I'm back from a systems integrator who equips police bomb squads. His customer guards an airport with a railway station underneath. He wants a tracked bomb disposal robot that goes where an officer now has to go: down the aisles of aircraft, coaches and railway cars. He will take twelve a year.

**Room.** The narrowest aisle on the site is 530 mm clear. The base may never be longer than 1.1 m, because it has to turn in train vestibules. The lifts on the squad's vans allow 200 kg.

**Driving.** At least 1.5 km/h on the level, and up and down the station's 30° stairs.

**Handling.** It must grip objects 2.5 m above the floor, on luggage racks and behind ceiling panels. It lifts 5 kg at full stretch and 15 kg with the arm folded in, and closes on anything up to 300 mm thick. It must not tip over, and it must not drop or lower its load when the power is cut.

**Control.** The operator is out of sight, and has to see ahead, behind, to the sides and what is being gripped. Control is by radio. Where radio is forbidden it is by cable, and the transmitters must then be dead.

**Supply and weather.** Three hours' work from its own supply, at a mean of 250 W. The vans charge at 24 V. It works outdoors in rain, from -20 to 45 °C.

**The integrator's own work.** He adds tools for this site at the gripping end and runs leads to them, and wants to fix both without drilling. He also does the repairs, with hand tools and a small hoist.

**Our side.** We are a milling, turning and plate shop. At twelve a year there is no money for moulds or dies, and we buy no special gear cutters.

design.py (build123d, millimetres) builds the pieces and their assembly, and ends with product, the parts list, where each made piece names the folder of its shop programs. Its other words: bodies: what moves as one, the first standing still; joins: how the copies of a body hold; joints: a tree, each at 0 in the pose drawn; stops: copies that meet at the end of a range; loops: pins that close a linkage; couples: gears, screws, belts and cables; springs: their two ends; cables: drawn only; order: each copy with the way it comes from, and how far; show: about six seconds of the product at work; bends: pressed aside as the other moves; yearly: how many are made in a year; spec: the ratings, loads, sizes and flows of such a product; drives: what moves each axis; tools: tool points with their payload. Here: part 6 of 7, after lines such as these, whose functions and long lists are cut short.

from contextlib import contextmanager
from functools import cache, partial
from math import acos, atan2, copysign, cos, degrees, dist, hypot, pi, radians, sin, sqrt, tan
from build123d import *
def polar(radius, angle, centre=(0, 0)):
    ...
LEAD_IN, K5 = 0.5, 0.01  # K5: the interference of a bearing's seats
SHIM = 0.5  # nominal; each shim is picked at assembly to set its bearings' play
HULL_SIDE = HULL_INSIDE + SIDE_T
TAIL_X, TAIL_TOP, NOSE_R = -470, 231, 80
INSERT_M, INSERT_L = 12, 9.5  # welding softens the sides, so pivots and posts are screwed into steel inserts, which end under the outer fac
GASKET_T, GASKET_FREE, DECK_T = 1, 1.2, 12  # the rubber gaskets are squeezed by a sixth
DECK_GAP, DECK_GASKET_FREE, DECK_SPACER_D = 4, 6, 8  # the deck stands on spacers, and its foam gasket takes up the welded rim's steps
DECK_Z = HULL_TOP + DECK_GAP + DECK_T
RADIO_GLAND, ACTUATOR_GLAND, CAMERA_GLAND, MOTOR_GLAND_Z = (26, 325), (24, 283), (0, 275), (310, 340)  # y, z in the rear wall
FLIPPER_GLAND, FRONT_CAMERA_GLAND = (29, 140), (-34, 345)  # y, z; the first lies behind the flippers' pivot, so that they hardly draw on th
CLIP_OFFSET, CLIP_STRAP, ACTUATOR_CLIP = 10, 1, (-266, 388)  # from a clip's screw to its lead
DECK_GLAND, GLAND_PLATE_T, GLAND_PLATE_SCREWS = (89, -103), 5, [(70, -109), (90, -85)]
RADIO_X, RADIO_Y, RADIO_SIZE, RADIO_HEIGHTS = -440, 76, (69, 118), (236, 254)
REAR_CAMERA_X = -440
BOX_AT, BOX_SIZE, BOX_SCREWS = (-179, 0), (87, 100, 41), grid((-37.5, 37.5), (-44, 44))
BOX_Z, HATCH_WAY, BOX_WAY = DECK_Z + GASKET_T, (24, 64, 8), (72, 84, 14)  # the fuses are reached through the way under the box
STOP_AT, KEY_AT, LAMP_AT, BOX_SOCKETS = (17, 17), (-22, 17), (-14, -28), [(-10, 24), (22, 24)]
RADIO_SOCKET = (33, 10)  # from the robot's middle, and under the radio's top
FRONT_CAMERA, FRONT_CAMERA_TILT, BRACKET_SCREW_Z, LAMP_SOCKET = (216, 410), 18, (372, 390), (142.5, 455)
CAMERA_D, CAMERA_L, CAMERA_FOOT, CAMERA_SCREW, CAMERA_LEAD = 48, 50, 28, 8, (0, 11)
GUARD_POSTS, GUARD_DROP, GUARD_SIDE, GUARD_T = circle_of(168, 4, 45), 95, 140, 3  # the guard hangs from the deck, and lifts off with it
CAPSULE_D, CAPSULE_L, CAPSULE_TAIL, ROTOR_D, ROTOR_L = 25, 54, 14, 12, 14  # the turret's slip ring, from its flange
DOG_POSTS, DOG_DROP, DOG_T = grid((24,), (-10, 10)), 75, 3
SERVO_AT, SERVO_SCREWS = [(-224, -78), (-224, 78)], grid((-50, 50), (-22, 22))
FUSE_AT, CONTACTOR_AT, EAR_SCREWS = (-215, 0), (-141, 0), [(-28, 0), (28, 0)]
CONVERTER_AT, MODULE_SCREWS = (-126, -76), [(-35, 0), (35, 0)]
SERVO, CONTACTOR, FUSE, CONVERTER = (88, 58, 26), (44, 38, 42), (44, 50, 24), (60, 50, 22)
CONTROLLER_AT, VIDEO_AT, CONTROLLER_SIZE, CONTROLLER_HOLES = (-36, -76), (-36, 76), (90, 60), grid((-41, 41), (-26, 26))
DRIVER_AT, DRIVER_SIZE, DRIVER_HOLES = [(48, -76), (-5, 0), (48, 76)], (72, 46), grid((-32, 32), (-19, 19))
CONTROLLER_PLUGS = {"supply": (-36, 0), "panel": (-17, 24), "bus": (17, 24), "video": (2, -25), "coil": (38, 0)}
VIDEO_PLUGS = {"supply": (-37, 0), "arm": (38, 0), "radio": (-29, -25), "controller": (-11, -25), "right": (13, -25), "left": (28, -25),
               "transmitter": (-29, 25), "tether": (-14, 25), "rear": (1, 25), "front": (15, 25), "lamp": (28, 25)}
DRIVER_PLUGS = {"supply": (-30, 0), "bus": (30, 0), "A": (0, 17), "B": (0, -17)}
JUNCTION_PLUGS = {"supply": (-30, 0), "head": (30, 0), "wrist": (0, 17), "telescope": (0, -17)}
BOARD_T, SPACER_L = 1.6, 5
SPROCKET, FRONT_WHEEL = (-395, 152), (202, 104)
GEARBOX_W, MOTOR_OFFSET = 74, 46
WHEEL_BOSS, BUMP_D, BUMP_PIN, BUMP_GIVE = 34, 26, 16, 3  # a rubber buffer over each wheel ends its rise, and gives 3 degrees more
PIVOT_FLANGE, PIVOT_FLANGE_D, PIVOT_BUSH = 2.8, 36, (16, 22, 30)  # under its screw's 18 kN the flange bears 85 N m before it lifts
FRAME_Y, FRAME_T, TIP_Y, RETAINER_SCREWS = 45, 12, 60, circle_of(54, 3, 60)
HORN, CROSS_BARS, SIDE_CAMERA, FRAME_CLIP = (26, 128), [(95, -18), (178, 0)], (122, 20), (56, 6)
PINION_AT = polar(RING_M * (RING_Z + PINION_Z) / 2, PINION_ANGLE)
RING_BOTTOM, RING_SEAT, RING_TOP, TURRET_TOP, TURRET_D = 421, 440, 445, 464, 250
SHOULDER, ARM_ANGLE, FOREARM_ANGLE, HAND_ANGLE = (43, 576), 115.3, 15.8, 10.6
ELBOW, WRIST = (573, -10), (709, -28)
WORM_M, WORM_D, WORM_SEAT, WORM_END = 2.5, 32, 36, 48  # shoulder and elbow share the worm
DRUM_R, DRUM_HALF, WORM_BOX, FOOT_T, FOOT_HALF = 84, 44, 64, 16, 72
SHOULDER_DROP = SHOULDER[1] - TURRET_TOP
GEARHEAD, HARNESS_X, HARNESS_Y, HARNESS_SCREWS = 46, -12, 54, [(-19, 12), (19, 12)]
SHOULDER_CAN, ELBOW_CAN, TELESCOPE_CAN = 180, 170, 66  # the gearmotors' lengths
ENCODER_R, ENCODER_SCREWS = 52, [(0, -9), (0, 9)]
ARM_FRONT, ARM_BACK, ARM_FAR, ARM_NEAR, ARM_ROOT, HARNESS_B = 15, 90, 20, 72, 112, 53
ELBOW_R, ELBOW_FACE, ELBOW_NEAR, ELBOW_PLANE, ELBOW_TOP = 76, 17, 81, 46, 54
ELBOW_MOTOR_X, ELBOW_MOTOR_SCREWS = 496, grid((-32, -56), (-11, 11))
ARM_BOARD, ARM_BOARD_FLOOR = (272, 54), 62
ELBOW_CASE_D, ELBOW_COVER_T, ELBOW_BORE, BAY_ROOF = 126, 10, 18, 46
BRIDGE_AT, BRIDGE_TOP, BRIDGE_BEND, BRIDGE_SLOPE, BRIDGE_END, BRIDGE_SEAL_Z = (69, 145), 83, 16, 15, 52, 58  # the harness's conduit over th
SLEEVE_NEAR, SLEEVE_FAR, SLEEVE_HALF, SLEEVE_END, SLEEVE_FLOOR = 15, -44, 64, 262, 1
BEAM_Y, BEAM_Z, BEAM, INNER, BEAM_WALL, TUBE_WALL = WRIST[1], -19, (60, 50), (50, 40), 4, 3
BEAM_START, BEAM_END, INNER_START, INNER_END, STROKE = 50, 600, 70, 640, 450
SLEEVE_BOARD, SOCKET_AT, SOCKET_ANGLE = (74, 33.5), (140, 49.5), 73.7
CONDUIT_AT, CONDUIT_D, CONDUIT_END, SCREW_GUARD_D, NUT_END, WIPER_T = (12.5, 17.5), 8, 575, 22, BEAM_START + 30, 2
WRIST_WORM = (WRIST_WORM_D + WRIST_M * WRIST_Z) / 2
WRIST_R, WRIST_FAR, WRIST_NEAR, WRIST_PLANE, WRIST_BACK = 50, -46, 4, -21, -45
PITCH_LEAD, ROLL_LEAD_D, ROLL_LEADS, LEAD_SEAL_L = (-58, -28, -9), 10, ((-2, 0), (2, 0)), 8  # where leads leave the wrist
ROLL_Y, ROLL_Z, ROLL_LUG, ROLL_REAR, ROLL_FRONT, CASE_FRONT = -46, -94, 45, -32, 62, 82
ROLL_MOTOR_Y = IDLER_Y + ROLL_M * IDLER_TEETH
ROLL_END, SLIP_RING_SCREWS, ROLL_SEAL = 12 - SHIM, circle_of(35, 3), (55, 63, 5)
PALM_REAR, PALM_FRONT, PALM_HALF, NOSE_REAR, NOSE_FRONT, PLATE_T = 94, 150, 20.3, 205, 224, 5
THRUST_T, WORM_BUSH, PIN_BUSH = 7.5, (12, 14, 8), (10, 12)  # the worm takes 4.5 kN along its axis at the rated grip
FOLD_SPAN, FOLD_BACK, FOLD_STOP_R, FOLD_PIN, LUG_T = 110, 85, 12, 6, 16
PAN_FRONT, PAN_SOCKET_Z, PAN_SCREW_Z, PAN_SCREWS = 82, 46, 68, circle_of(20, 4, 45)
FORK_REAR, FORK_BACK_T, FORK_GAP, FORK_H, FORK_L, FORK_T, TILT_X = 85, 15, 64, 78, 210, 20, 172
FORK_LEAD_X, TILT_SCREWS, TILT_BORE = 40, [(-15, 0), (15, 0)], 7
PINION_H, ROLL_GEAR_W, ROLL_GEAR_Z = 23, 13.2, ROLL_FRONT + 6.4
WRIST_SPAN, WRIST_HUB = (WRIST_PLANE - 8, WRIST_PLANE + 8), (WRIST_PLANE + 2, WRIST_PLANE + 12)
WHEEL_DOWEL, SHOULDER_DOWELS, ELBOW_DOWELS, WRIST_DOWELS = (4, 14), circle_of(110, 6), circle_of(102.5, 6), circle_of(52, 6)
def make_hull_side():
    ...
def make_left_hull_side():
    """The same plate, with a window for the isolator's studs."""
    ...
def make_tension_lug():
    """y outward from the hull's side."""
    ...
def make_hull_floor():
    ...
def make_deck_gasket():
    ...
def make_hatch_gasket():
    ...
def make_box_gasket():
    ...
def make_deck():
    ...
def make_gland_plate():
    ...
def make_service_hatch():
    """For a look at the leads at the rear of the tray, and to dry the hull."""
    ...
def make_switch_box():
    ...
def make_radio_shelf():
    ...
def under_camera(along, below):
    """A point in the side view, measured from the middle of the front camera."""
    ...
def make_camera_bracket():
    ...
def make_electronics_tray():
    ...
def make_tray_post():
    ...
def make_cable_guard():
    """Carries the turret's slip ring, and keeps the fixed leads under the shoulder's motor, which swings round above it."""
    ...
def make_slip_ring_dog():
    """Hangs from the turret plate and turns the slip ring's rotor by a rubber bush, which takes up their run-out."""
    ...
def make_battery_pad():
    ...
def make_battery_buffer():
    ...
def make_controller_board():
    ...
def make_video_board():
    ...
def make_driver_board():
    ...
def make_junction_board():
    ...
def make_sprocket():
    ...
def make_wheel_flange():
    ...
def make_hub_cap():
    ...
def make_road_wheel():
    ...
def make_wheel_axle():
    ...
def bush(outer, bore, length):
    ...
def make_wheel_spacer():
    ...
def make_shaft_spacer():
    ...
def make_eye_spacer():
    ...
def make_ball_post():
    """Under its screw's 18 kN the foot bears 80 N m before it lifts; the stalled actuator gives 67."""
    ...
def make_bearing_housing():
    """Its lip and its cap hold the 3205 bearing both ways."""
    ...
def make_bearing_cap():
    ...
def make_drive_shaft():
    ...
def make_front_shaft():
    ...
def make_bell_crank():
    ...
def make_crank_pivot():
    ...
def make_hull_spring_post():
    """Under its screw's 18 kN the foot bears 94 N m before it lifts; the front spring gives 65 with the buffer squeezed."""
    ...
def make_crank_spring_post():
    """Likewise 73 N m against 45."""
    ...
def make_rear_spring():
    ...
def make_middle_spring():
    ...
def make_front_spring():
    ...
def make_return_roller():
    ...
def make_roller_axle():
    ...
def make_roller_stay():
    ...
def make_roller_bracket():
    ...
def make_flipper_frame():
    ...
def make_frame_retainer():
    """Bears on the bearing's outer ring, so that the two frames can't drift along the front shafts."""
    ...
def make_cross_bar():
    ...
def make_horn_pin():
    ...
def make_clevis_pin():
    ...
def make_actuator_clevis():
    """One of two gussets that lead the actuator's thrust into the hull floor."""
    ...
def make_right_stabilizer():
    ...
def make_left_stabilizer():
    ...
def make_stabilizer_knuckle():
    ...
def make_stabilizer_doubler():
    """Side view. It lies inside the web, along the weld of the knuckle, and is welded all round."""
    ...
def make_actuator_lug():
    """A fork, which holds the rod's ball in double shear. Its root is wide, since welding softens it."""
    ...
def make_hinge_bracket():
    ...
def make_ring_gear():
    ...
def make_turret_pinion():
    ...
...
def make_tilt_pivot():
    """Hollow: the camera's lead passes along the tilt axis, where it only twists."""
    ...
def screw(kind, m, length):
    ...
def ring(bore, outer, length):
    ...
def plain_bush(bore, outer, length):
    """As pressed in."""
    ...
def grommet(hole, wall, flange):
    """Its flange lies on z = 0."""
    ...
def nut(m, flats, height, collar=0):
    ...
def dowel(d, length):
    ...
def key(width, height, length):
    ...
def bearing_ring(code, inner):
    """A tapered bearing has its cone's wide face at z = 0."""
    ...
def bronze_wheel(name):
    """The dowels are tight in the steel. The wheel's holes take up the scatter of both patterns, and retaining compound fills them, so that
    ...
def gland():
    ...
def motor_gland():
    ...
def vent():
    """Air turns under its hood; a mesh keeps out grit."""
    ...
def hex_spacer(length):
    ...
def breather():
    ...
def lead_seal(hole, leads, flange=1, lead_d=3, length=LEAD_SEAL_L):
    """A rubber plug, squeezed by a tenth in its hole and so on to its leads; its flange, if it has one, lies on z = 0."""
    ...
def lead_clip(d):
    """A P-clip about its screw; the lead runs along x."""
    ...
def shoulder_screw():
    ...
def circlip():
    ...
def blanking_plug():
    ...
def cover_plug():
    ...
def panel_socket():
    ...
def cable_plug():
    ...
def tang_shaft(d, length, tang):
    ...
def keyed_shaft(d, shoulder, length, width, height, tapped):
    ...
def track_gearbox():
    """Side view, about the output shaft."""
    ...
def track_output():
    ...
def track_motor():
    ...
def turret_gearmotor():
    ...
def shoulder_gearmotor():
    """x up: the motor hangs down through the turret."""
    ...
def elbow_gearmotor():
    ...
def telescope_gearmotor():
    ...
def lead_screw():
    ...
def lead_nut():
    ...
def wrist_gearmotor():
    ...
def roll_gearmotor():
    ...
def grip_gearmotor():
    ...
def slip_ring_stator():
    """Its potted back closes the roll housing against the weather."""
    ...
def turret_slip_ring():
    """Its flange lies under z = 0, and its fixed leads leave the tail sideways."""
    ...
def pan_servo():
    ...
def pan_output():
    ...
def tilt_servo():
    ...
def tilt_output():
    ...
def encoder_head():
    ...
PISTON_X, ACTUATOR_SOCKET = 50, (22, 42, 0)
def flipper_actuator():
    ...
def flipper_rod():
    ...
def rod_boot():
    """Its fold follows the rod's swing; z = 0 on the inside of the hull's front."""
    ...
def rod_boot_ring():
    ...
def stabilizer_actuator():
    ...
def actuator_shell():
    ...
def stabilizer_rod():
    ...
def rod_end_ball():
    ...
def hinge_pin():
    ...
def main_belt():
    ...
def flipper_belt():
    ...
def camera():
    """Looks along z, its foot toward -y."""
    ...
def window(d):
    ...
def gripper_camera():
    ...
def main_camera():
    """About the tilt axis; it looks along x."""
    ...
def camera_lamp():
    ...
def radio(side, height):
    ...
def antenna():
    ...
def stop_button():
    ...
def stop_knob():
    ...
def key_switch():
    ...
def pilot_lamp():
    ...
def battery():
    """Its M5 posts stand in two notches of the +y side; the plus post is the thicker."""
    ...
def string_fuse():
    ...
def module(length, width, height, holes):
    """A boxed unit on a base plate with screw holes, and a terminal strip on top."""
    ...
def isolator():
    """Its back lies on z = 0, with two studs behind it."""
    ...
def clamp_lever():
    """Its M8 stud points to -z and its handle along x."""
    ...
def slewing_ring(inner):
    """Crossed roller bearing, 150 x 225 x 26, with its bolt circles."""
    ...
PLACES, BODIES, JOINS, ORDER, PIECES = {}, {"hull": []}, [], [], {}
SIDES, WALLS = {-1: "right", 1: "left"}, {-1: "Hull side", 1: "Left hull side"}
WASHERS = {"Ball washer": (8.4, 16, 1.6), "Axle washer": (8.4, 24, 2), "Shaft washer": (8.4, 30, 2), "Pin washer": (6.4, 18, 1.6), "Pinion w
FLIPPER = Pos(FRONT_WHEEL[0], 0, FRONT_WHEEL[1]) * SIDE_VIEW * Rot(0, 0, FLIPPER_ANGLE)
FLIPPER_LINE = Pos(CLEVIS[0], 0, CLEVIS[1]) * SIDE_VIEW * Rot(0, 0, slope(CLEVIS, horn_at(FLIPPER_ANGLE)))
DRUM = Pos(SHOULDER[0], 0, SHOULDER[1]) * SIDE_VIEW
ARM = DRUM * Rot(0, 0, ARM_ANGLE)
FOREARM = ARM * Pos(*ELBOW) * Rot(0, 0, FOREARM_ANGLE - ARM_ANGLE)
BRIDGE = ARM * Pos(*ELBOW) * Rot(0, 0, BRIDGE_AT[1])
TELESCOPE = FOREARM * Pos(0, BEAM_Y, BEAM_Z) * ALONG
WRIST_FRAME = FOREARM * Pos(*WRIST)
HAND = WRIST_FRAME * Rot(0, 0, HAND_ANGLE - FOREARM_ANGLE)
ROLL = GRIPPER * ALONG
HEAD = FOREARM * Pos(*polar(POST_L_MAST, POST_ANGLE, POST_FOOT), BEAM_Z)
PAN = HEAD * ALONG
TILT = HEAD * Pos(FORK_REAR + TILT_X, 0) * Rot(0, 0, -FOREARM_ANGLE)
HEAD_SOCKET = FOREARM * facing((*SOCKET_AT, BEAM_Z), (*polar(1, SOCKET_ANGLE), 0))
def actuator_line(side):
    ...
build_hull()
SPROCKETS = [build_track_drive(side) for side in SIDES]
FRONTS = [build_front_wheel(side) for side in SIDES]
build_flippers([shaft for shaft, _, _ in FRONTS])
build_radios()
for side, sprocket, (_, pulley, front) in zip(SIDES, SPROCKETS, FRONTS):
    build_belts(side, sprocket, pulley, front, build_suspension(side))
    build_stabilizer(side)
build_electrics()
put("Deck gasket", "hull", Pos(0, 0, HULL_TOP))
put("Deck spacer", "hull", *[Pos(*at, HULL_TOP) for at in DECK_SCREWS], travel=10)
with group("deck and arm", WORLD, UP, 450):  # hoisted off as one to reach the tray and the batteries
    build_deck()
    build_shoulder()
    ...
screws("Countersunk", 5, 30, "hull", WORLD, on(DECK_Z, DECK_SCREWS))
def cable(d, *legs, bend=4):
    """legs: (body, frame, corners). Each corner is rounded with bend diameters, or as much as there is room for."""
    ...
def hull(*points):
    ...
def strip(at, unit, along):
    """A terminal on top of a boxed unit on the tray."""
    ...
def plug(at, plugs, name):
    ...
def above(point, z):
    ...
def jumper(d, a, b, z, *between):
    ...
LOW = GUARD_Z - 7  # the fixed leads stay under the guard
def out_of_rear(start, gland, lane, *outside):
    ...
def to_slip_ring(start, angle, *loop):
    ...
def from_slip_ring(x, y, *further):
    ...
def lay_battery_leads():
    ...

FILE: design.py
def lay_hull_cables():
    right, middle, left = DRIVER_AT
    fuse, contactor, converter = (partial(strip, at, unit) for at, unit in ((FUSE_AT, FUSE), (CONTACTOR_AT, CONTACTOR), (CONVERTER_AT, CONVERTER)))
    controller, video, driver = partial(plug, CONTROLLER_AT, CONTROLLER_PLUGS), partial(plug, VIDEO_AT, VIDEO_PLUGS), lambda at, name: plug(at, DRIVER_PLUGS, name)
    for side, at, board, gland, height in zip(SIDES, SERVO_AT, (right, left), MOTOR_GLAND_Z, RADIO_HEIGHTS):
        servo, name, motor = partial(strip, at, SERVO), SIDES[side], SPROCKET[0] + MOTOR_OFFSET
        jumper(6, contactor(10 + 4 * side), servo(22), 326)
        jumper(6, servo(34), fuse(-9), 342)
        jumper(5, fuse(8 + 2 * side), driver(board, "supply"), LOW, (-176, 30 * side), (-90, 37 * side), (-10, 42 * side))
        cable(11, hull(servo(-2), above(servo(-2), gland + 8), (-240, 0, gland), (motor, 0, gland), (motor, 39 * side, gland)), bend=3)
        y, top = side * RADIO_SOCKET[0], TAIL_TOP + height - RADIO_SOCKET[1]
        cable(5, out_of_rear(video("radio" if side < 0 else "transmitter"), (side * RADIO_GLAND[0], RADIO_GLAND[1]), 48 * side, (-331, side * RADIO_GLAND[0], RADIO_GLAND[1]),
                             (-331, side * RADIO_GLAND[0], top - 30), (-333, y, top), (RADIO_X + RADIO_SIZE[0] / 2 + 56, y, top)), bend=3)
        (x, z), y = ACTUATOR_CLIP, side * (HULL_SIDE + CLIP_STRAP + 2.5)
        cable(5, out_of_rear(driver(board, "A"), (side * ACTUATOR_GLAND[0], ACTUATOR_GLAND[1]), 38 * side, (-334, 24 * side, 283), (-334, 24 * side, 251), (-297, 24 * side, 251), (-297, 100 * side, 270),
                             (-298, 124 * side, 350), (-304, y, z), (x + 24, y, z), (x + 24, 164 * side, z), (-322, 160 * side, z + 12)),
              (f"{name} actuator", actuator_line(side), [(-66, ACTUATOR_SOCKET[1], 0), (-34, ACTUATOR_SOCKET[1], 0)]), bend=3)
        # A side camera's lead sags past the flippers' pivot: 165 lie between gland and clip, which are never more than 138 apart.
        (y, z), (u, v), lead = FLIPPER_GLAND, FRAME_CLIP, (SIDE_CAMERA[0] + CAMERA_LEAD[0], SIDE_CAMERA[1] + CAMERA_LEAD[1])
        cable(4, hull(video(name), above(video(name), 292), (26, 36, 292), (72, y * side, 290), (72, y * side, z), (146, y * side, z), (176, y * side, 80)),
              ("flippers", FLIPPER, [(22, v + CLIP_OFFSET - 6, -30 * side), *[(u + along, v + CLIP_OFFSET, (2 + CLIP_STRAP - FRAME_Y) * side) for along in (-14, 18)], (100, lead[1], -24 * side), (*lead, -24 * side), (*lead, -(FRAME_Y + FRAME_T) * side)]))
        jumper(3, driver(board, "bus"), driver(middle, "bus"), 284 + 3 * side, (44, 36 * side))
    jumper(6, fuse(16), contactor(-14), 326)
    jumper(6, contactor(2), fuse(13), 336)
    jumper(4, video("arm"), driver(left, "supply"), 284, (-2, 108), (22, 108))  # 12 V and both video cores of the arm
    jumper(4, fuse(2), converter(-18), 304)
    jumper(4, converter(18), controller("supply"), 298)
    jumper(4, converter(4), video("supply"), LOW, (-92, 30))
    cable(3, hull(controller("coil"), above(controller("coil"), LOW), (-20, -96, LOW), (-96, -60, 318), above(contactor(-6), 318), contactor(-6)))
    jumper(4, controller("video"), video("controller"), 290)
    jumper(3, controller("bus"), driver(right, "bus"), 274)
    jumper(3, driver(right, "bus"), strip(SERVO_AT[0], SERVO, -16), 300, (40, -108), (-160, -108))
    jumper(3, strip(SERVO_AT[0], SERVO, -28), strip(SERVO_AT[1], SERVO, -28), 298, (-260, -40), (-260, 60))
    jumper(5, fuse(8), driver(middle, "supply"), LOW, (-180, -32), (-90, -24), (-60, -14))
    inside, slack = BOX_Z + STOP_AT[1], lambda k: [(-100, -70 - 3 * k, LOW), (-110, -100, 340 + 4 * k), (-230, -90, 350 + 4 * k), (-215, -20, 360 + 4 * k)]
    for k, end in enumerate([[(-162, -4, inside), (-162, -24, inside)], [(-162, 4, inside), (-162, 24, inside)], [(-201, -6, inside), (-201, -26, inside)], [(-193, -28, inside - 4), (-193, -28, BOX_Z + 29)]]):
        down = (BOX_AT[0] + 6 - 4 * k, 4 - 3 * k)
        cable(3, hull(controller("panel"), above(controller("panel"), LOW), *slack(k), (*down, 365 + 4 * k), (*down, inside - 10 * (k == 3)), *end))
    (charge, z), (control, _), rear = *BOX_SOCKETS, BOX_AT[0] - BOX_SIZE[0] / 2 + 5
    cable(3, hull(converter(-6), above(converter(-6), 330), (-150, -104, 340), (-250, -96, 360), (-240, -30, 376), (-203, -8, 380), (-203, -8, inside), (-201, -26, inside)))
    cable(5, hull(fuse(-2), above(fuse(-2), 350), (-250, 100, 360), (-160, 80, 375), (-184, 7, 385), (-184, 7, BOX_Z + z), (-200, charge, BOX_Z + z), (rear, charge, BOX_Z + z)))
    cable(4, hull(video("tether"), above(video("tether"), 290), (-80, 40, 290), *slack(4), (-192, control, 385), (-192, control, BOX_Z + z), (rear, control, BOX_Z + z)))  # commands, video and the radios' cut-out
    cable(4, out_of_rear(video("rear"), CAMERA_GLAND, 42, (-345, *CAMERA_GLAND), (-378, 0, 191), (REAR_CAMERA_X + CAMERA_L / 2, 0, 191)))
    back, (y, z) = lambda below: [(x, 0, z) for x, z in (under_camera(-48, below), under_camera(-CAMERA_L / 2, below))], FRONT_CAMERA_GLAND
    cable(4, hull(video("front"), above(video("front"), LOW), (40, 92, LOW), (88, 60, 292), (88, -10, 330), (78, y, z), (150, y, z), (164, -26, 432), *back(4)), bend=3)
    x, z = LAMP_SOCKET
    cable(5, hull(video("lamp"), above(video("lamp"), LOW), (84, 104, LOW), (86, 70, 325), (84, -80, 300), above(DECK_GLAND, 330), above(DECK_GLAND, 462), (x, DECK_GLAND[1], z), (x, -66, z)), bend=3)
    cable(4, hull((x, -5, z), (x, 28, z), (166, 26, 444), *back(-12)), bend=3)
    cable(5, hull(driver(right, "B"), above(driver(right, "B"), 284), (-88, -40, 284), (-96, -8, 280), (-96, -8, 228)), ("flipper actuator", FLIPPER_LINE, [(45, 48, 8), (45, 22, 8)]))
    cable(5, hull(driver(middle, "A"), above(driver(middle, "A"), 278), (-60, 8, 278), (-68, -46, 278), (PINION_AT[0] + 4, -40, 278), (PINION_AT[0], 30, 284), (PINION_AT[0], PINION_AT[1] - 23, 284)), bend=3)
    to_slip_ring(driver(middle, "B"), -90, (40, -40, 281), (40, -104, 284), (0, -104, 290))
    to_slip_ring(driver(left, "bus"), 90, (-62, 80, 282), (-56, 36, 290))
    motor = SHOULDER[0] - WORM_BOX - GEARHEAD / 2
    cable(5, from_slip_ring(-1.5, -2.5, (motor, -42, 388), (motor, -42, 330), (motor, -22, 330)), bend=3)
    cable(2.5, from_slip_ring(-3, 2), ("turret", DRUM, [(HARNESS_X - 4.6, -160, -HARNESS_Y), (HARNESS_X - 4.6, -84, -HARNESS_Y), (HARNESS_X, -68, -HARNESS_Y),
          (HARNESS_X, -68, -18), (*polar(ENCODER_R, 248), -19), (*polar(54, 240), -19)]), bend=6)

def lay_arm_cables():
    on_arm = lambda name, z=0: (ARM_BOARD[0] + DRIVER_PLUGS[name][0], ARM_BOARD[1] - DRIVER_PLUGS[name][1], z or ARM_BOARD_FLOOR - SPACER_L - BOARD_T)
    junction = lambda name, z=0: (SLEEVE_BOARD[0] + JUNCTION_PLUGS[name][0], SLEEVE_BOARD[1] - JUNCTION_PLUGS[name][1], z or SLEEVE_FLOOR - SPACER_L - BOARD_T)
    gland = FOOT_T + 16 - SHOULDER_DROP
    # The harness's sheath ends behind its seal in the lower arm, and its cores make a wide loop under the board to their plug.
    cable(6, from_slip_ring(1.5, 1.5),
          ("turret", DRUM, [(HARNESS_X, -168, -HARNESS_Y + 3), (HARNESS_X, gland, -HARNESS_Y + 3), (HARNESS_X, gland, -128), (40, -66, -158)]),
          ("lower arm", ARM, [(-20, -20, -168), (0, 0, -132), (0, 0, -60), (-7, -4, 20), (-7, -4, 66), (26, 15, 63), (46, 22, 53), (106, 52.5, 52), (200, HARNESS_B, 52), (235, HARNESS_B, 52),
                              *on(24, [(235, HARNESS_B), (259, 77), (283, 54), (262, 32), on_arm("supply")[:2]]), on_arm("supply")]), bend=3)
    cable(4, ("lower arm", ARM, [on_arm("A"), on_arm("A", 32), (300, ELBOW_AXLE, 32), (312, ELBOW_AXLE, ELBOW_PLANE), (ELBOW_MOTOR_X - ELBOW_CAN, ELBOW_AXLE, ELBOW_PLANE)]))
    # The encoder's lead is glued along the floor of the elbow's case, and potted in its notch, which keeps the grease out of the bay.
    in_case = [(*polar(r, a, ELBOW), 26.5) for r, a in ((69, BRIDGE_AT[1]), (54, BRIDGE_AT[1]), (53, 162), (53, 180), (53, 200), (53, 222), (53, 240))]
    cable(2.5, ("lower arm", ARM, [on_arm("A"), on_arm("A", 30), (330, 28, 22), (503, 31, 22), *in_case]), bend=3)
    knees = [(r, 0, z + BRIDGE_BEND * tan(radians(turn / 2))) for r, (_, z), turn in zip((BRIDGE_AT[0], 0), BRIDGE_KNEES, (90 - BRIDGE_SLOPE, 90 + BRIDGE_SLOPE))]
    cable(5, ("lower arm", ARM, [on_arm("bus"), on_arm("bus", 30), (340, 31, 27)]), ("lower arm", BRIDGE, [(BRIDGE_AT[0], 0, 27), *knees, (0, 0, 30)]),
          ("forearm", FOREARM, [(0, 0, -22), (20, 33.5, -36), junction("supply", -38), junction("supply")]), bend=BRIDGE_BEND / 5)
    forearm = lambda *points: ("forearm", FOREARM, points)
    cable(3.5, forearm(junction("telescope"), junction("telescope", -32), (10, 46, -30), (-38, 24, -19), (-38, BEAM_Y + 16, -19)), bend=3)
    cable(5, forearm(junction("head"), junction("head", -38), (128, 20, -38), (*polar(-24, SOCKET_ANGLE, SOCKET_AT), BEAM_Z), (*polar(-5, SOCKET_ANGLE, SOCKET_AT), BEAM_Z)), bend=3)
    # The wrist's cord leaves the conduit ahead of the shoe, turns back beside the screw's guard and ends in a loop that rolls half the stroke.
    (u, v), loop, splice = CONDUIT_AT, CONDUIT_END - STROKE / 2 - 20, (-92, 0, -9)
    cable(4.5, forearm(junction("wrist"), junction("wrist", BEAM_Z - u), (-4, 17, BEAM_Z - u)), ("forearm", TELESCOPE, [(u, v, -4), (u, v, CONDUIT_END + 16), (-14, v, CONDUIT_END + 16), (-14, v, loop)]),
          ("slide", TELESCOPE, [(-14, -v, loop), (-14, -v, CONDUIT_END - 30), (-10, 0, CONDUIT_END + 20)]), ("slide", WRIST_FRAME, [splice]))
    from_splice = lambda y, *on: ("slide", WRIST_FRAME, [splice, (-76, y, -9), *on])
    over_wheel = lambda y: from_splice(y, (-42, y, -9), (-28, y, 4), (0, y, 4), (0, y, -30))
    (x, _, z), (low, high) = PITCH_LEAD, (u for u, _ in ROLL_LEADS)
    cable(3, from_splice(0, (x, 0, z), (x, -WRIST_WORM + 8, z)), bend=3)
    cable(3, over_wheel(1.7), ("hand", HAND, [(0, high, -50), (0, high, -80), (-24, 0, ROLL_Z), (-24, ROLL_Y + ROLL_MOTOR_Y - 23, ROLL_Z)]), bend=3)
    cable(3, over_wheel(-1.7), ("hand", HAND, [(0, low, -50), (0, low, -76), (-22, -3, ROLL_Z + 8)]), ("hand", ROLL, [(0, 44, -54), (0, 7, -54), (0, 7, ROLL_REAR - 7.5)]), bend=3)
    cable(2.5, ("gripper", ROLL, [(3.5, 0, 12), (3.5, 0, PALM_REAR - 64)]))
    cable(2.5, ("gripper", ROLL, [(0, 3.5, 12), (0, 3.5, 19), (14.5, 0, 26), (14.5, 0, 100), (34, 0, 100), (38, 20, 95), (38.3, 30, 95), (38.3, 30, 108)]), bend=3)
    post = [(137, 165, -16), (99, 156, -6), (54, 129, 6), (17, 155, 12), (-24, 180, 4), (-22, 205, -46), (30, 190, -52), (52, 140, -34), (40, 111, 10), (-9, 124, 16), (-58, 161, -5), (-34, 203, -48), (10, 228, -48)]
    cable(6, ("forearm", HEAD_SOCKET, [(0, 0, 56), (0, 0, 104)]), forearm(*post), ("head", PAN, [(0, -78, PAN_SOCKET_Z), (0, -8, PAN_SOCKET_Z)]), bend=20)
    cable(3, ("head", PAN, [(0, -8, PAN_SOCKET_Z), (0, 10, PAN_SOCKET_Z), (0, 10, 56)]))
    way, axle, lane = FORK_REAR + FORK_LEAD_X, FORK_REAR + TILT_X, FORK_GAP / 2 + FORK_T - 2.5
    to_servo = [("fork", HEAD, [(way, 0, 1.6), (way, 0, 44), (axle - 48, 0, 44)])]
    to_camera = [("fork", HEAD, [(way, 0, -1.6), (way, 0, -lane), (axle, 0, -lane)]), ("camera", TILT, [(0, 0, -28), (0, 0, -18.5)])]  # through the left arm and the hollow pivot
    for end, z in ((to_servo, 1.6), (to_camera, -1.6)):
        cable(3, ("head", PAN, [(-z, -8, PAN_SOCKET_Z), (-z, 0, PAN_SOCKET_Z), (-z, 0, 70)]), ("fork", PAN, [(-z, 0, FORK_REAR + 20)]), *end, bend=3)


lay_battery_leads()
lay_hull_cables()
lay_arm_cables()

if __name__ == "__main__":
    assembly = Compound(children=[
        *[place * make_hull_floor() for place in PLACES["Hull floor"]],  # Hull floor
        *[place * make_hull_side() for place in PLACES["Hull side"]],  # Hull side
        *[place * make_left_hull_side() for place in PLACES["Left hull side"]],  # Left hull side
        *[place * make_hinge_bracket() for place in PLACES["Hinge bracket"]],  # Hinge bracket
        *[place * make_camera_bracket() for place in PLACES["Camera bracket"]],  # Camera bracket
        *[place * make_bearing_housing() for place in PLACES["Bearing housing"]],  # Bearing housing
        *[place * make_drive_shaft() for place in PLACES["Drive shaft"]],  # Drive shaft
        *[place * make_sprocket() for place in PLACES["Sprocket"]],  # Sprocket
        *[place * make_front_shaft() for place in PLACES["Front shaft"]],  # Front shaft
        *[place * make_wheel_flange() for place in PLACES["Wheel flange"]],  # Wheel flange
        *[place * make_shaft_spacer() for place in PLACES["Shaft spacer"]],  # Shaft spacer
        *[place * make_hub_cap() for place in PLACES["Hub cap"]],  # Hub cap
        *[place * make_actuator_clevis() for place in PLACES["Actuator clevis"]],  # Actuator clevis
        *[place * make_clevis_pin() for place in PLACES["Clevis pin"]],  # Clevis pin
        *[place * make_flipper_frame() for place in PLACES["Flipper frame"]],  # Flipper frame
        *[place * make_wheel_axle() for place in PLACES["Wheel axle"]],  # Wheel axle
        *[place * make_road_wheel() for place in PLACES["Road wheel"]],  # Road wheel
        *[place * make_wheel_spacer() for place in PLACES["Wheel spacer"]],  # Wheel spacer
        *[place * make_cross_bar() for place in PLACES["Cross bar"]],  # Cross bar
        *[place * make_eye_spacer() for place in PLACES["Eye spacer"]],  # Eye spacer
        *[place * make_horn_pin() for place in PLACES["Horn pin"]],  # Horn pin
        *[place * make_radio_shelf() for place in PLACES["Radio shelf"]],  # Radio shelf
        *[place * make_crank_pivot() for place in PLACES["Crank pivot"]],  # Crank pivot
        *[place * make_bell_crank() for place in PLACES["Bell crank"]],  # Bell crank
        *[place * make_hull_spring_post() for place in PLACES["Hull spring post"]],  # Hull spring post
        *[place * make_crank_spring_post() for place in PLACES["Crank spring post"]],  # Crank spring post
        *[place * make_roller_axle() for place in PLACES["Roller axle"]],  # Roller axle
        *[place * make_return_roller() for place in PLACES["Return roller"]],  # Return roller
        *[place * make_ball_post() for place in PLACES["Ball post"]],  # Ball post
        *[place * make_right_stabilizer() for place in PLACES["Right stabilizer"]],  # Right stabilizer
        *[place * make_stabilizer_knuckle() for place in PLACES["Stabilizer knuckle"]],  # Stabilizer knuckle
        *[place * make_actuator_lug() for place in PLACES["Actuator lug"]],  # Actuator lug
        *[place * make_left_stabilizer() for place in PLACES["Left stabilizer"]],  # Left stabilizer
        *[place * make_tray_post() for place in PLACES["Tray post"]],  # Tray post
        *[place * make_battery_buffer() for place in PLACES["Battery buffer"]],  # Battery buffer
        *[place * make_electronics_tray() for place in PLACES["Electronics tray"]],  # Electronics tray
        *[place * make_battery_pad() for place in PLACES["Battery pad"]],  # Battery pad
        *[place * make_controller_board() for place in PLACES["Controller board"]],  # Controller board
        *[place * make_video_board() for place in PLACES["Video board"]],  # Video board
        *[place * make_driver_board() for place in PLACES["Driver board"]],  # Driver board
        *[place * make_deck_gasket() for place in PLACES["Deck gasket"]],  # Deck gasket
        *[place * make_deck() for place in PLACES["Deck"]],  # Deck
        *[place * make_turret_pinion() for place in PLACES["Turret pinion"]],  # Turret pinion
        *[place * make_ring_gear() for place in PLACES["Ring gear"]],  # Ring gear
        *[place * make_turret_plate() for place in PLACES["Turret plate"]],  # Turret plate
        *[place * make_pinion_guard() for place in PLACES["Pinion guard"]],  # Pinion guard
        *[place * make_hatch_gasket() for place in PLACES["Hatch gasket"]],  # Hatch gasket
        *[place * make_service_hatch() for place in PLACES["Service hatch"]],  # Service hatch
        *[place * make_box_gasket() for place in PLACES["Box gasket"]],  # Box gasket
        *[place * make_switch_box() for place in PLACES["Switch box"]],  # Switch box
        *[place * make_shoulder_housing() for place in PLACES["Shoulder housing"]],  # Shoulder housing
        *[place * make_shoulder_shaft() for place in PLACES["Shoulder shaft"]],  # Shoulder shaft
        *[place * make_shoulder_cover() for place in PLACES["Shoulder cover"]],  # Shoulder cover
        *[place * make_arm_worm() for place in PLACES["Arm worm"]],  # Arm worm
        *[place * make_shoulder_worm_cap() for place in PLACES["Shoulder worm cap"]],  # Shoulder worm cap
        *[place * make_harness_cover() for place in PLACES["Harness cover"]],  # Harness cover
        *[place * make_left_cheek() for place in PLACES["Left cheek"]],  # Left cheek
        *[place * make_fork_block() for place in PLACES["Fork block"]],  # Fork block
        *[place * make_lower_arm() for place in PLACES["Lower arm"]],  # Lower arm
        *[place * make_elbow_shaft() for place in PLACES["Elbow shaft"]],  # Elbow shaft
        *[place * make_elbow_clamp_ring() for place in PLACES["Elbow clamp ring"]],  # Elbow clamp ring
        *[place * make_elbow_worm_cap() for place in PLACES["Elbow worm cap"]],  # Elbow worm cap
        *[place * make_lower_arm_cover() for place in PLACES["Lower arm cover"]],  # Lower arm cover
        *[place * make_elbow_cover() for place in PLACES["Elbow cover"]],  # Elbow cover
        *[place * make_right_cheek() for place in PLACES["Right cheek"]],  # Right cheek
        *[place * make_hub_cover() for place in PLACES["Hub cover"]],  # Hub cover
        *[place * make_hub_gland_cover() for place in PLACES["Hub gland cover"]],  # Hub gland cover
        *[place * make_forearm_sleeve() for place in PLACES["Forearm sleeve"]],  # Forearm sleeve
        *[place * make_slide_shoe() for place in PLACES["Slide shoe"]],  # Slide shoe
        *[place * make_thrust_block() for place in PLACES["Thrust block"]],  # Thrust block
        *[place * make_inner_tube() for place in PLACES["Inner tube"]],  # Inner tube
        *[place * make_outer_tube() for place in PLACES["Outer tube"]],  # Outer tube
        *[place * make_guide_collar() for place in PLACES["Guide collar"]],  # Guide collar
        *[place * make_sleeve_cover() for place in PLACES["Sleeve cover"]],  # Sleeve cover
        *[place * make_sleeve_lid() for place in PLACES["Sleeve lid"]],  # Sleeve lid
        *[place * make_wrist_housing() for place in PLACES["Wrist housing"]],  # Wrist housing
        *[place * make_roll_housing() for place in PLACES["Roll housing"]],  # Roll housing
        *[place * make_wrist_shaft() for place in PLACES["Wrist shaft"]],  # Wrist shaft
        *[place * make_roll_gear_case() for place in PLACES["Roll gear case"]],  # Roll gear case
        *[place * make_roll_shaft() for place in PLACES["Roll shaft"]],  # Roll shaft
        *[place * make_roll_idler() for place in PLACES["Roll idler"]],  # Roll idler
        *[place * make_roll_pinion() for place in PLACES["Roll pinion"]],  # Roll pinion
        *[place * make_roll_case_cover() for place in PLACES["Roll case cover"]],  # Roll case cover
        *[place * make_roll_end_cap() for place in PLACES["Roll end cap"]],  # Roll end cap
        *[place * make_roll_rear_cover() for place in PLACES["Roll rear cover"]],  # Roll rear cover
        *[place * make_wrist_clamp_ring() for place in PLACES["Wrist clamp ring"]],  # Wrist clamp ring
        *[place * make_wrist_worm() for place in PLACES["Wrist worm"]],  # Wrist worm
        *[place * make_wrist_cover() for place in PLACES["Wrist cover"]],  # Wrist cover
        *[place * make_palm() for place in PLACES["Palm"]],  # Palm
        *[place * make_jaw_worm() for place in PLACES["Jaw worm"]],  # Jaw worm
        *[place * make_nose_block() for place in PLACES["Nose block"]],  # Nose block
        *[place * make_jaw() for place in PLACES["Jaw"]],  # Jaw
        *[place * make_jaw_pad() for place in PLACES["Jaw pad"]],  # Jaw pad
        *[place * make_drive_link() for place in PLACES["Drive link"]],  # Drive link
        *[place * make_guide_link() for place in PLACES["Guide link"]],  # Guide link
        *[place * make_gripper_plate() for place in PLACES["Gripper plate"]],  # Gripper plate
        *[place * make_post_foot() for place in PLACES["Post foot"]],  # Post foot
        *[place * make_friction_washer() for place in PLACES["Friction washer"]],  # Friction washer
        *[place * make_post_tube() for place in PLACES["Post tube"]],  # Post tube
        *[place * make_post_knuckle() for place in PLACES["Post knuckle"]],  # Post knuckle
        *[place * make_pan_housing() for place in PLACES["Pan housing"]],  # Pan housing
        *[place * make_fork_back() for place in PLACES["Fork back"]],  # Fork back
        *[place * make_fork_arm() for place in PLACES["Fork arm"]],  # Fork arm
        *[place * make_fork_cover() for place in PLACES["Fork cover"]],  # Fork cover
        *[place * make_tilt_pivot() for place in PLACES["Tilt pivot"]],  # Tilt pivot
        *[place * make_tension_lug() for place in PLACES["Tension lug"]],  # Tension lug
        *[place * make_bearing_cap() for place in PLACES["Bearing cap"]],  # Bearing cap
        *[place * make_frame_retainer() for place in PLACES["Frame retainer"]],  # Frame retainer
        *[place * make_rear_spring() for place in PLACES["Rear spring"]],  # Rear spring
        *[place * make_middle_spring() for place in PLACES["Middle spring"]],  # Middle spring
        *[place * make_front_spring() for place in PLACES["Front spring"]],  # Front spring
        *[place * make_roller_stay() for place in PLACES["Roller stay"]],  # Roller stay
        *[place * make_roller_bracket() for place in PLACES["Roller bracket"]],  # Roller bracket
        *[place * make_stabilizer_doubler() for place in PLACES["Stabilizer doubler"]],  # Stabilizer doubler
        *[place * make_cable_guard() for place in PLACES["Cable guard"]],  # Cable guard
        *[place * make_slip_ring_dog() for place in PLACES["Slip ring dog"]],  # Slip ring dog
        *[place * make_gland_plate() for place in PLACES["Gland plate"]],  # Gland plate
        *[place * make_elbow_hub() for place in PLACES["Elbow hub"]],  # Elbow hub
        *[place * make_elbow_conduit() for place in PLACES["Elbow conduit"]],  # Elbow conduit
        *[place * make_screw_guard() for place in PLACES["Screw guard"]],  # Screw guard
        *[place * make_cord_conduit() for place in PLACES["Cord conduit"]],  # Cord conduit
        *[place * make_tube_wiper() for place in PLACES["Tube wiper"]],  # Tube wiper
        *[place * make_junction_board() for place in PLACES["Junction board"]],  # Junction board
        *[place * make_wrist_hub() for place in PLACES["Wrist hub"]],  # Wrist hub
        *[place * make_jaw_hood() for place in PLACES["Jaw hood"]],  # Jaw hood
        *[place * make_jaw_spindle() for place in PLACES["Jaw spindle"]],  # Jaw spindle
        *[place * dowel(10, 22) for place in PLACES["Dowel 10x22"]],  # Dowel 10x22
        *[place * nut(8, 13, 6.8, 2.4) for place in PLACES["Lock nut M8"]],  # Lock nut M8
        *[place * gland() for place in PLACES["Cable gland"]],  # Cable gland
        *[place * camera() for place in PLACES["Drive camera"]],  # Drive camera
        *[place * window(38) for place in PLACES["Camera window"]],  # Camera window
        *[place * track_gearbox() for place in PLACES["Track gearbox"]],  # Track gearbox
        *[place * track_motor() for place in PLACES["Track motor"]],  # Track motor
        *[place * track_output() for place in PLACES["Track gearbox output"]],  # Track gearbox output
        *[place * bearing_ring("3205", True) for place in PLACES["Bearing 3205 inner ring"]],  # Bearing 3205 inner ring
        *[place * bearing_ring("3205", False) for place in PLACES["Bearing 3205 outer ring"]],  # Bearing 3205 outer ring
        *[place * key(8, 7, 28) for place in PLACES["Key 8x7x28"]],  # Key 8x7x28
        *[place * ring(*WASHERS["Shaft washer"]) for place in PLACES["Shaft washer"]],  # Shaft washer
        *[place * cover_plug() for place in PLACES["Cover plug"]],  # Cover plug
        *[place * flipper_actuator() for place in PLACES["Flipper actuator"]],  # Flipper actuator
        *[place * flipper_rod() for place in PLACES["Flipper actuator rod"]],  # Flipper actuator rod
        *[place * rod_boot() for place in PLACES["Rod boot"]],  # Rod boot
        *[place * rod_boot_ring() for place in PLACES["Rod boot ring"]],  # Rod boot ring
        *[place * ring(*WASHERS["Pin washer"]) for place in PLACES["Pin washer"]],  # Pin washer
        *[place * bearing_ring("6004", True) for place in PLACES["Bearing 6004 inner ring"]],  # Bearing 6004 inner ring
        *[place * bearing_ring("6004", False) for place in PLACES["Bearing 6004 outer ring"]],  # Bearing 6004 outer ring
        *[place * camera() for place in PLACES["Side camera"]],  # Side camera
        *[place * ring(*WASHERS["Axle washer"]) for place in PLACES["Axle washer"]],  # Axle washer
        *[place * radio(-1, RADIO_HEIGHTS[0]) for place in PLACES["Control radio"]],  # Control radio
        *[place * antenna() for place in PLACES["Control antenna"]],  # Control antenna
        *[place * radio(1, RADIO_HEIGHTS[1]) for place in PLACES["Video transmitter"]],  # Video transmitter
        *[place * antenna() for place in PLACES["Video antenna"]],  # Video antenna
        *[place * plain_bush(*PIVOT_BUSH) for place in PLACES["Crank bush"]],  # Crank bush
        *[place * main_belt() for place in PLACES["Main track"]],  # Main track
        *[place * flipper_belt() for place in PLACES["Flipper track"]],  # Flipper track
        *[place * stabilizer_actuator() for place in PLACES["Stabilizer actuator"]],  # Stabilizer actuator
        *[place * actuator_shell() for place in PLACES["Stabilizer actuator shell"]],  # Stabilizer actuator shell
        *[place * stabilizer_rod() for place in PLACES["Stabilizer actuator rod"]],  # Stabilizer actuator rod
        *[place * rod_end_ball() for place in PLACES["Rod end ball"]],  # Rod end ball
        *[place * panel_socket() for place in PLACES["Panel socket"]],  # Panel socket
        *[place * cable_plug() for place in PLACES["Cable plug"]],  # Cable plug
        *[place * hinge_pin() for place in PLACES["Hinge pin"]],  # Hinge pin
        *[place * ring(*WASHERS["Ball washer"]) for place in PLACES["Ball washer"]],  # Ball washer
        *[place * battery() for place in PLACES["Battery"]],  # Battery
        *[place * module(*SERVO, tuple(SERVO_SCREWS)) for place in PLACES["Track servo drive"]],  # Track servo drive
        *[place * module(*CONTACTOR, tuple(EAR_SCREWS)) for place in PLACES["Contactor"]],  # Contactor
        *[place * module(*FUSE, tuple(EAR_SCREWS)) for place in PLACES["Fuse holder"]],  # Fuse holder
        *[place * module(*CONVERTER, tuple(MODULE_SCREWS)) for place in PLACES["Converter"]],  # Converter
        *[place * ring(3.2, 6, SPACER_L) for place in PLACES["Board spacer"]],  # Board spacer
        *[place * turret_gearmotor() for place in PLACES["Turret gearmotor"]],  # Turret gearmotor
        *[place * keyed_shaft(12, RING_BOTTOM + DECK_T - DECK_Z, RING_BOTTOM + 22.8 + DECK_T - DECK_Z, 4, 7.5, 5) for place in PLACES["Turret gearmotor shaft"]],  # Turret gearmotor shaft
        *[place * ring(*WASHERS["Pinion washer"]) for place in PLACES["Pinion washer"]],  # Pinion washer
        *[place * slewing_ring(True) for place in PLACES["Slewing bearing inner ring"]],  # Slewing bearing inner ring
        *[place * slewing_ring(False) for place in PLACES["Slewing bearing outer ring"]],  # Slewing bearing outer ring
        *[place * dowel(6, 16) for place in PLACES["Dowel 6x16"]],  # Dowel 6x16
        *[place * ring(43.4, 52.6, 4) for place in PLACES["Motor seal"]],  # Motor seal
        *[place * stop_button() for place in PLACES["Stop button"]],  # Stop button
        *[place * stop_knob() for place in PLACES["Stop button knob"]],  # Stop button knob
        *[place * key_switch() for place in PLACES["Key switch"]],  # Key switch
        *[place * pilot_lamp() for place in PLACES["Pilot lamp"]],  # Pilot lamp
        *[place * panel_socket() for place in PLACES["Charging socket"]],  # Charging socket
        *[place * bearing_ring("32010", True) for place in PLACES["Bearing 32010 inner ring"]],  # Bearing 32010 inner ring
        *[place * bearing_ring("32010", False) for place in PLACES["Bearing 32010 outer ring"]],  # Bearing 32010 outer ring
        *[place * encoder_head() for place in PLACES["Encoder head"]],  # Encoder head
        *[place * ring(96, 110, 2) for place in PLACES["Encoder ring"]],  # Encoder ring
        *[place * ring(70, 79.9, SHIM) for place in PLACES["Shim ring 70x80"]],  # Shim ring 70x80
        *[place * ring(50, 68, 7) for place in PLACES["Shaft seal"]],  # Shaft seal
        *[place * bearing_ring("7203", True) for place in PLACES["Bearing 7203 inner ring"]],  # Bearing 7203 inner ring
        *[place * bearing_ring("7203", False) for place in PLACES["Bearing 7203 outer ring"]],  # Bearing 7203 outer ring
        *[place * ring(28, 39.9, SHIM) for place in PLACES["Shim ring 28x40"]],  # Shim ring 28x40
        *[place * shoulder_gearmotor() for place in PLACES["Shoulder gearmotor"]],  # Shoulder gearmotor
        *[place * tang_shaft(16, WORM_BOX - WORM_END, 6) for place in PLACES["Shoulder gearmotor shaft"]],  # Shoulder gearmotor shaft
        *[place * blanking_plug() for place in PLACES["Blanking plug"]],  # Blanking plug
        *[place * ring(74, 83, 6) for place in PLACES["Face seal"]],  # Face seal
        *[place * bearing_ring("32008", True) for place in PLACES["Bearing 32008 inner ring"]],  # Bearing 32008 inner ring
        *[place * bearing_ring("32008", False) for place in PLACES["Bearing 32008 outer ring"]],  # Bearing 32008 outer ring
        *[place * ring(40.1, 50, SHIM) for place in PLACES["Shim ring 40x50"]],  # Shim ring 40x50
        *[place * elbow_gearmotor() for place in PLACES["Elbow gearmotor"]],  # Elbow gearmotor
        *[place * tang_shaft(16, ELBOW[0] - WORM_END - ELBOW_MOTOR_X, 6) for place in PLACES["Elbow gearmotor shaft"]],  # Elbow gearmotor shaft
        *[place * lead_screw() for place in PLACES["Lead screw"]],  # Lead screw
        *[place * lead_nut() for place in PLACES["Lead nut"]],  # Lead nut
        *[place * bearing_ring("3200", True) for place in PLACES["Bearing 3200 inner ring"]],  # Bearing 3200 inner ring
        *[place * bearing_ring("3200", False) for place in PLACES["Bearing 3200 outer ring"]],  # Bearing 3200 outer ring
        *[place * nut(10, 16, 5) for place in PLACES["Thin nut M10, thread lock"]],  # Thin nut M10, thread lock
        *[place * telescope_gearmotor() for place in PLACES["Telescope gearmotor"]],  # Telescope gearmotor
        *[place * tang_shaft(8, 6, 3) for place in PLACES["Telescope gearmotor shaft"]],  # Telescope gearmotor shaft
        *[place * bearing_ring("7200", True) for place in PLACES["Bearing 7200 inner ring"]],  # Bearing 7200 inner ring
        *[place * bearing_ring("7200", False) for place in PLACES["Bearing 7200 outer ring"]],  # Bearing 7200 outer ring
        *[place * bearing_ring("6005", True) for place in PLACES["Bearing 6005 inner ring"]],  # Bearing 6005 inner ring
        *[place * bearing_ring("6005", False) for place in PLACES["Bearing 6005 outer ring"]],  # Bearing 6005 outer ring
        *[place * bearing_ring("6809", True) for place in PLACES["Bearing 6809 inner ring"]],  # Bearing 6809 inner ring
        *[place * bearing_ring("6809", False) for place in PLACES["Bearing 6809 outer ring"]],  # Bearing 6809 outer ring
        *[place * roll_gearmotor() for place in PLACES["Roll gearmotor"]],  # Roll gearmotor
        *[place * keyed_shaft(8 + K5, ROLL_GEAR_Z - ROLL_FRONT, 19.5, 2, 4.8, 0) for place in PLACES["Roll gearmotor shaft"]],  # Roll gearmotor shaft
        *[place * dowel(8, 26) for place in PLACES["Dowel 8x26"]],  # Dowel 8x26
        *[place * ring(45.1, 50, SHIM) for place in PLACES["Shim ring 45x50"]],  # Shim ring 45x50

        *[place * slip_ring_stator() for place in PLACES["Slip ring"]],  # Slip ring
        *[place * dowel(9, 22) for place in PLACES["Slip ring rotor"]],  # Slip ring rotor
        *[place * ring(25.1, 31, 2 * SHIM) for place in PLACES["Shim ring 25x31"]],  # Shim ring 25x31
        *[place * grommet(8.2, 3, 9.1) for place in PLACES["Grommet 8"]],  # Grommet 8
        *[place * ring(22, 29.9, SHIM) for place in PLACES["Shim ring 22x30"]],  # Shim ring 22x30
        *[place * wrist_gearmotor() for place in PLACES["Wrist gearmotor"]],  # Wrist gearmotor
        *[place * tang_shaft(9, -33 - WRIST_BACK, 4) for place in PLACES["Wrist gearmotor shaft"]],  # Wrist gearmotor shaft
        *[place * grip_gearmotor() for place in PLACES["Grip gearmotor"]],  # Grip gearmotor
        *[place * tang_shaft(8, 6, 4) for place in PLACES["Grip gearmotor shaft"]],  # Grip gearmotor shaft
        *[place * plain_bush(*WORM_BUSH) for place in PLACES["Worm bush"]],  # Worm bush
        *[place * ring(12.1, 26, THRUST_T - 2.75) for place in PLACES["Thrust bearing"]],  # Thrust bearing
        *[place * ring(12, 26, 2.75) for place in PLACES["Thrust bearing washer"]],  # Thrust bearing washer
        *[place * plain_bush(*PIN_BUSH, 20) for place in PLACES["Jaw bush"]],  # Jaw bush
        *[place * dowel(10, 40) for place in PLACES["Dowel 10x40"]],  # Dowel 10x40
        *[place * dowel(10, 50) for place in PLACES["Dowel 10x50"]],  # Dowel 10x50
        *[place * plain_bush(*PIN_BUSH, PLATE_T) for place in PLACES["Plate bush"]],  # Plate bush
        *[place * lead_seal(5.5, ((0, 0),), lead_d=2.5, length=PLATE_T) for place in PLACES["Grommet 5"]],  # Grommet 5
        *[place * gripper_camera() for place in PLACES["Gripper camera"]],  # Gripper camera
        *[place * dowel(FOLD_PIN, 20) for place in PLACES["Stop pin"]],  # Stop pin
        *[place * clamp_lever() for place in PLACES["Clamp lever"]],  # Clamp lever
        *[place * pan_servo() for place in PLACES["Pan servo"]],  # Pan servo
        *[place * pan_output() for place in PLACES["Pan servo output"]],  # Pan servo output
        *[place * grommet(9, 3, 13) for place in PLACES["Grommet 9"]],  # Grommet 9
        *[place * tilt_servo() for place in PLACES["Tilt servo"]],  # Tilt servo
        *[place * tilt_output() for place in PLACES["Tilt servo output"]],  # Tilt servo output
        *[place * main_camera() for place in PLACES["Main camera"]],  # Main camera
        *[place * window(46) for place in PLACES["Main camera window"]],  # Main camera window
        *[place * camera_lamp() for place in PLACES["Camera lamp"]],  # Camera lamp
        *[place * window(30) for place in PLACES["Camera lamp glass"]],  # Camera lamp glass
        *[place * dowel(BUMP_PIN, 24) for place in PLACES["Dowel 16x24"]],  # Dowel 16x24
        *[place * ring(BUMP_PIN - 1, BUMP_D, 13) for place in PLACES["Bump buffer"]],  # Bump buffer
        *[place * motor_gland() for place in PLACES["Motor gland"]],  # Motor gland
        *[place * vent() for place in PLACES["Vent"]],  # Vent
        *[place * nut(32, 36, 5) for place in PLACES["Vent nut"]],  # Vent nut
        *[place * circlip() for place in PLACES["Circlip 25"]],  # Circlip 25
        *[place * isolator() for place in PLACES["Battery isolator"]],  # Battery isolator
        *[place * ring(5.3, DECK_SPACER_D, DECK_GAP) for place in PLACES["Deck spacer"]],  # Deck spacer
        *[place * bronze_wheel("Shoulder wheel") for place in PLACES["Shoulder wheel"]],  # Shoulder wheel
        *[place * bronze_wheel("Elbow wheel") for place in PLACES["Elbow wheel"]],  # Elbow wheel
        *[place * bronze_wheel("Wrist wheel") for place in PLACES["Wrist wheel"]],  # Wrist wheel
        *[place * bronze_wheel("Jaw wheel") for place in PLACES["Jaw wheel"]],  # Jaw wheel
        *[place * ring(*ROLL_SEAL) for place in PLACES["Roll seal"]],  # Roll seal
        *[place * ring(5.6, 12, 6) for place in PLACES["Harness seal"]],  # Harness seal
        *[place * hex_spacer(GUARD_DROP) for place in PLACES["Guard spacer"]],  # Guard spacer
        *[place * hex_spacer(DOG_DROP) for place in PLACES["Dog spacer"]],  # Dog spacer
        *[place * turret_slip_ring() for place in PLACES["Turret slip ring"]],  # Turret slip ring
        *[place * dowel(ROTOR_D, 2 * ROTOR_L) for place in PLACES["Turret slip ring rotor"]],  # Turret slip ring rotor
        *[place * grommet(ROTOR_D + 1, DOG_T, 17) for place in PLACES["Grommet 13"]],  # Grommet 13
        *[place * string_fuse() for place in PLACES["String fuse"]],  # String fuse
        *[place * dowel(*WHEEL_DOWEL) for place in PLACES["Dowel 4x14"]],  # Dowel 4x14
        *[place * dowel(WHEEL_DOWEL[0], WRIST_HUB[1] - WRIST_HUB[0]) for place in PLACES["Dowel 4x10"]],  # Dowel 4x10
        *[place * ring(CONDUIT_D, ELBOW_BORE, 5) for place in PLACES["Conduit seal"]],  # Conduit seal
        *[place * lead_seal(7, ((0, 0),)) for place in PLACES["Lead seal"]],  # Lead seal
        *[place * lead_seal(ROLL_LEAD_D, ROLL_LEADS, flange=0) for place in PLACES["Twin lead seal"]],  # Twin lead seal
        *[place * breather() for place in PLACES["Breather"]],  # Breather
        *[place * lead_clip(4) for place in PLACES["Lead clip 4"]],  # Lead clip 4
        *[place * lead_clip(5) for place in PLACES["Lead clip 5"]],  # Lead clip 5
        *[place * bush(INSERT_M, 8, INSERT_L) for place in PLACES["Thread insert, thread lock"]],  # Thread insert, thread lock
        *[place * shoulder_screw() for place in PLACES["Shoulder screw, thread lock"]],  # Shoulder screw, thread lock
        *[place * screw("Cap", 8, 45) for place in PLACES["Cap screw M8x45, thread lock"]],  # Cap screw M8x45, thread lock
        *[place * screw("Button", 6, 16) for place in PLACES["Button screw M6x16, thread lock"]],  # Button screw M6x16, thread lock
        *[place * screw("Cap", 4, 16) for place in PLACES["Cap screw M4x16, thread lock"]],  # Cap screw M4x16, thread lock
        *[place * screw("Cap", 6, 30) for place in PLACES["Cap screw M6x30, thread lock"]],  # Cap screw M6x30, thread lock
        *[place * screw("Button", 8, 16) for place in PLACES["Button screw M8x16, thread lock"]],  # Button screw M8x16, thread lock
        *[place * screw("Cap", 6, 16) for place in PLACES["Cap screw M6x16, thread lock"]],  # Cap screw M6x16, thread lock
        *[place * screw("Button", 4, 12) for place in PLACES["Button screw M4x12, thread lock"]],  # Button screw M4x12, thread lock
        *[place * screw("Countersunk", 4, 16) for place in PLACES["Countersunk screw M4x16, thread lock"]],  # Countersunk screw M4x16, thread lock
        *[place * screw("Button", 3, 12) for place in PLACES["Button screw M3x12, thread lock"]],  # Button screw M3x12, thread lock
        *[place * screw("Button", 8, 20) for place in PLACES["Button screw M8x20, thread lock"]],  # Button screw M8x20, thread lock
        *[place * screw("Button", 6, 12) for place in PLACES["Button screw M6x12, thread lock"]],  # Button screw M6x12, thread lock
        *[place * screw("Cap", 4, 20) for place in PLACES["Cap screw M4x20, thread lock"]],  # Cap screw M4x20, thread lock
        *[place * screw("Countersunk", 4, 10) for place in PLACES["Countersunk screw M4x10, thread lock"]],  # Countersunk screw M4x10, thread lock
        *[place * screw("Button", 8, 25) for place in PLACES["Button screw M8x25, thread lock"]],  # Button screw M8x25, thread lock
        *[place * screw("Button", 6, 20) for place in PLACES["Button screw M6x20, thread lock"]],  # Button screw M6x20, thread lock
        *[place * screw("Cap", 8, 35) for place in PLACES["Cap screw M8x35, thread lock"]],  # Cap screw M8x35, thread lock
        *[place * screw("Cap", 8, 50) for place in PLACES["Cap screw M8x50, thread lock"]],  # Cap screw M8x50, thread lock
        *[place * screw("Countersunk", 5, 16) for place in PLACES["Countersunk screw M5x16, thread lock"]],  # Countersunk screw M5x16, thread lock
        *[place * screw("Button", 4, 8) for place in PLACES["Button screw M4x8, thread lock"]],  # Button screw M4x8, thread lock
        *[place * screw("Cap", 3, 10) for place in PLACES["Cap screw M3x10, thread lock"]],  # Cap screw M3x10, thread lock
        *[place * screw("Button", 5, 12) for place in PLACES["Button screw M5x12, thread lock"]],  # Button screw M5x12, thread lock
        *[place * screw("Countersunk", 4, 20) for place in PLACES["Countersunk screw M4x20, thread lock"]],  # Countersunk screw M4x20, thread lock
        *[place * screw("Button", 5, 10) for place in PLACES["Button screw M5x10, thread lock"]],  # Button screw M5x10, thread lock
        *[place * screw("Countersunk", 4, 50) for place in PLACES["Countersunk screw M4x50, thread lock"]],  # Countersunk screw M4x50, thread lock
        *[place * screw("Countersunk", 3, 10) for place in PLACES["Countersunk screw M3x10, thread lock"]],  # Countersunk screw M3x10, thread lock
        *[place * screw("Countersunk", 4, 14) for place in PLACES["Countersunk screw M4x14, thread lock"]],  # Countersunk screw M4x14, thread lock
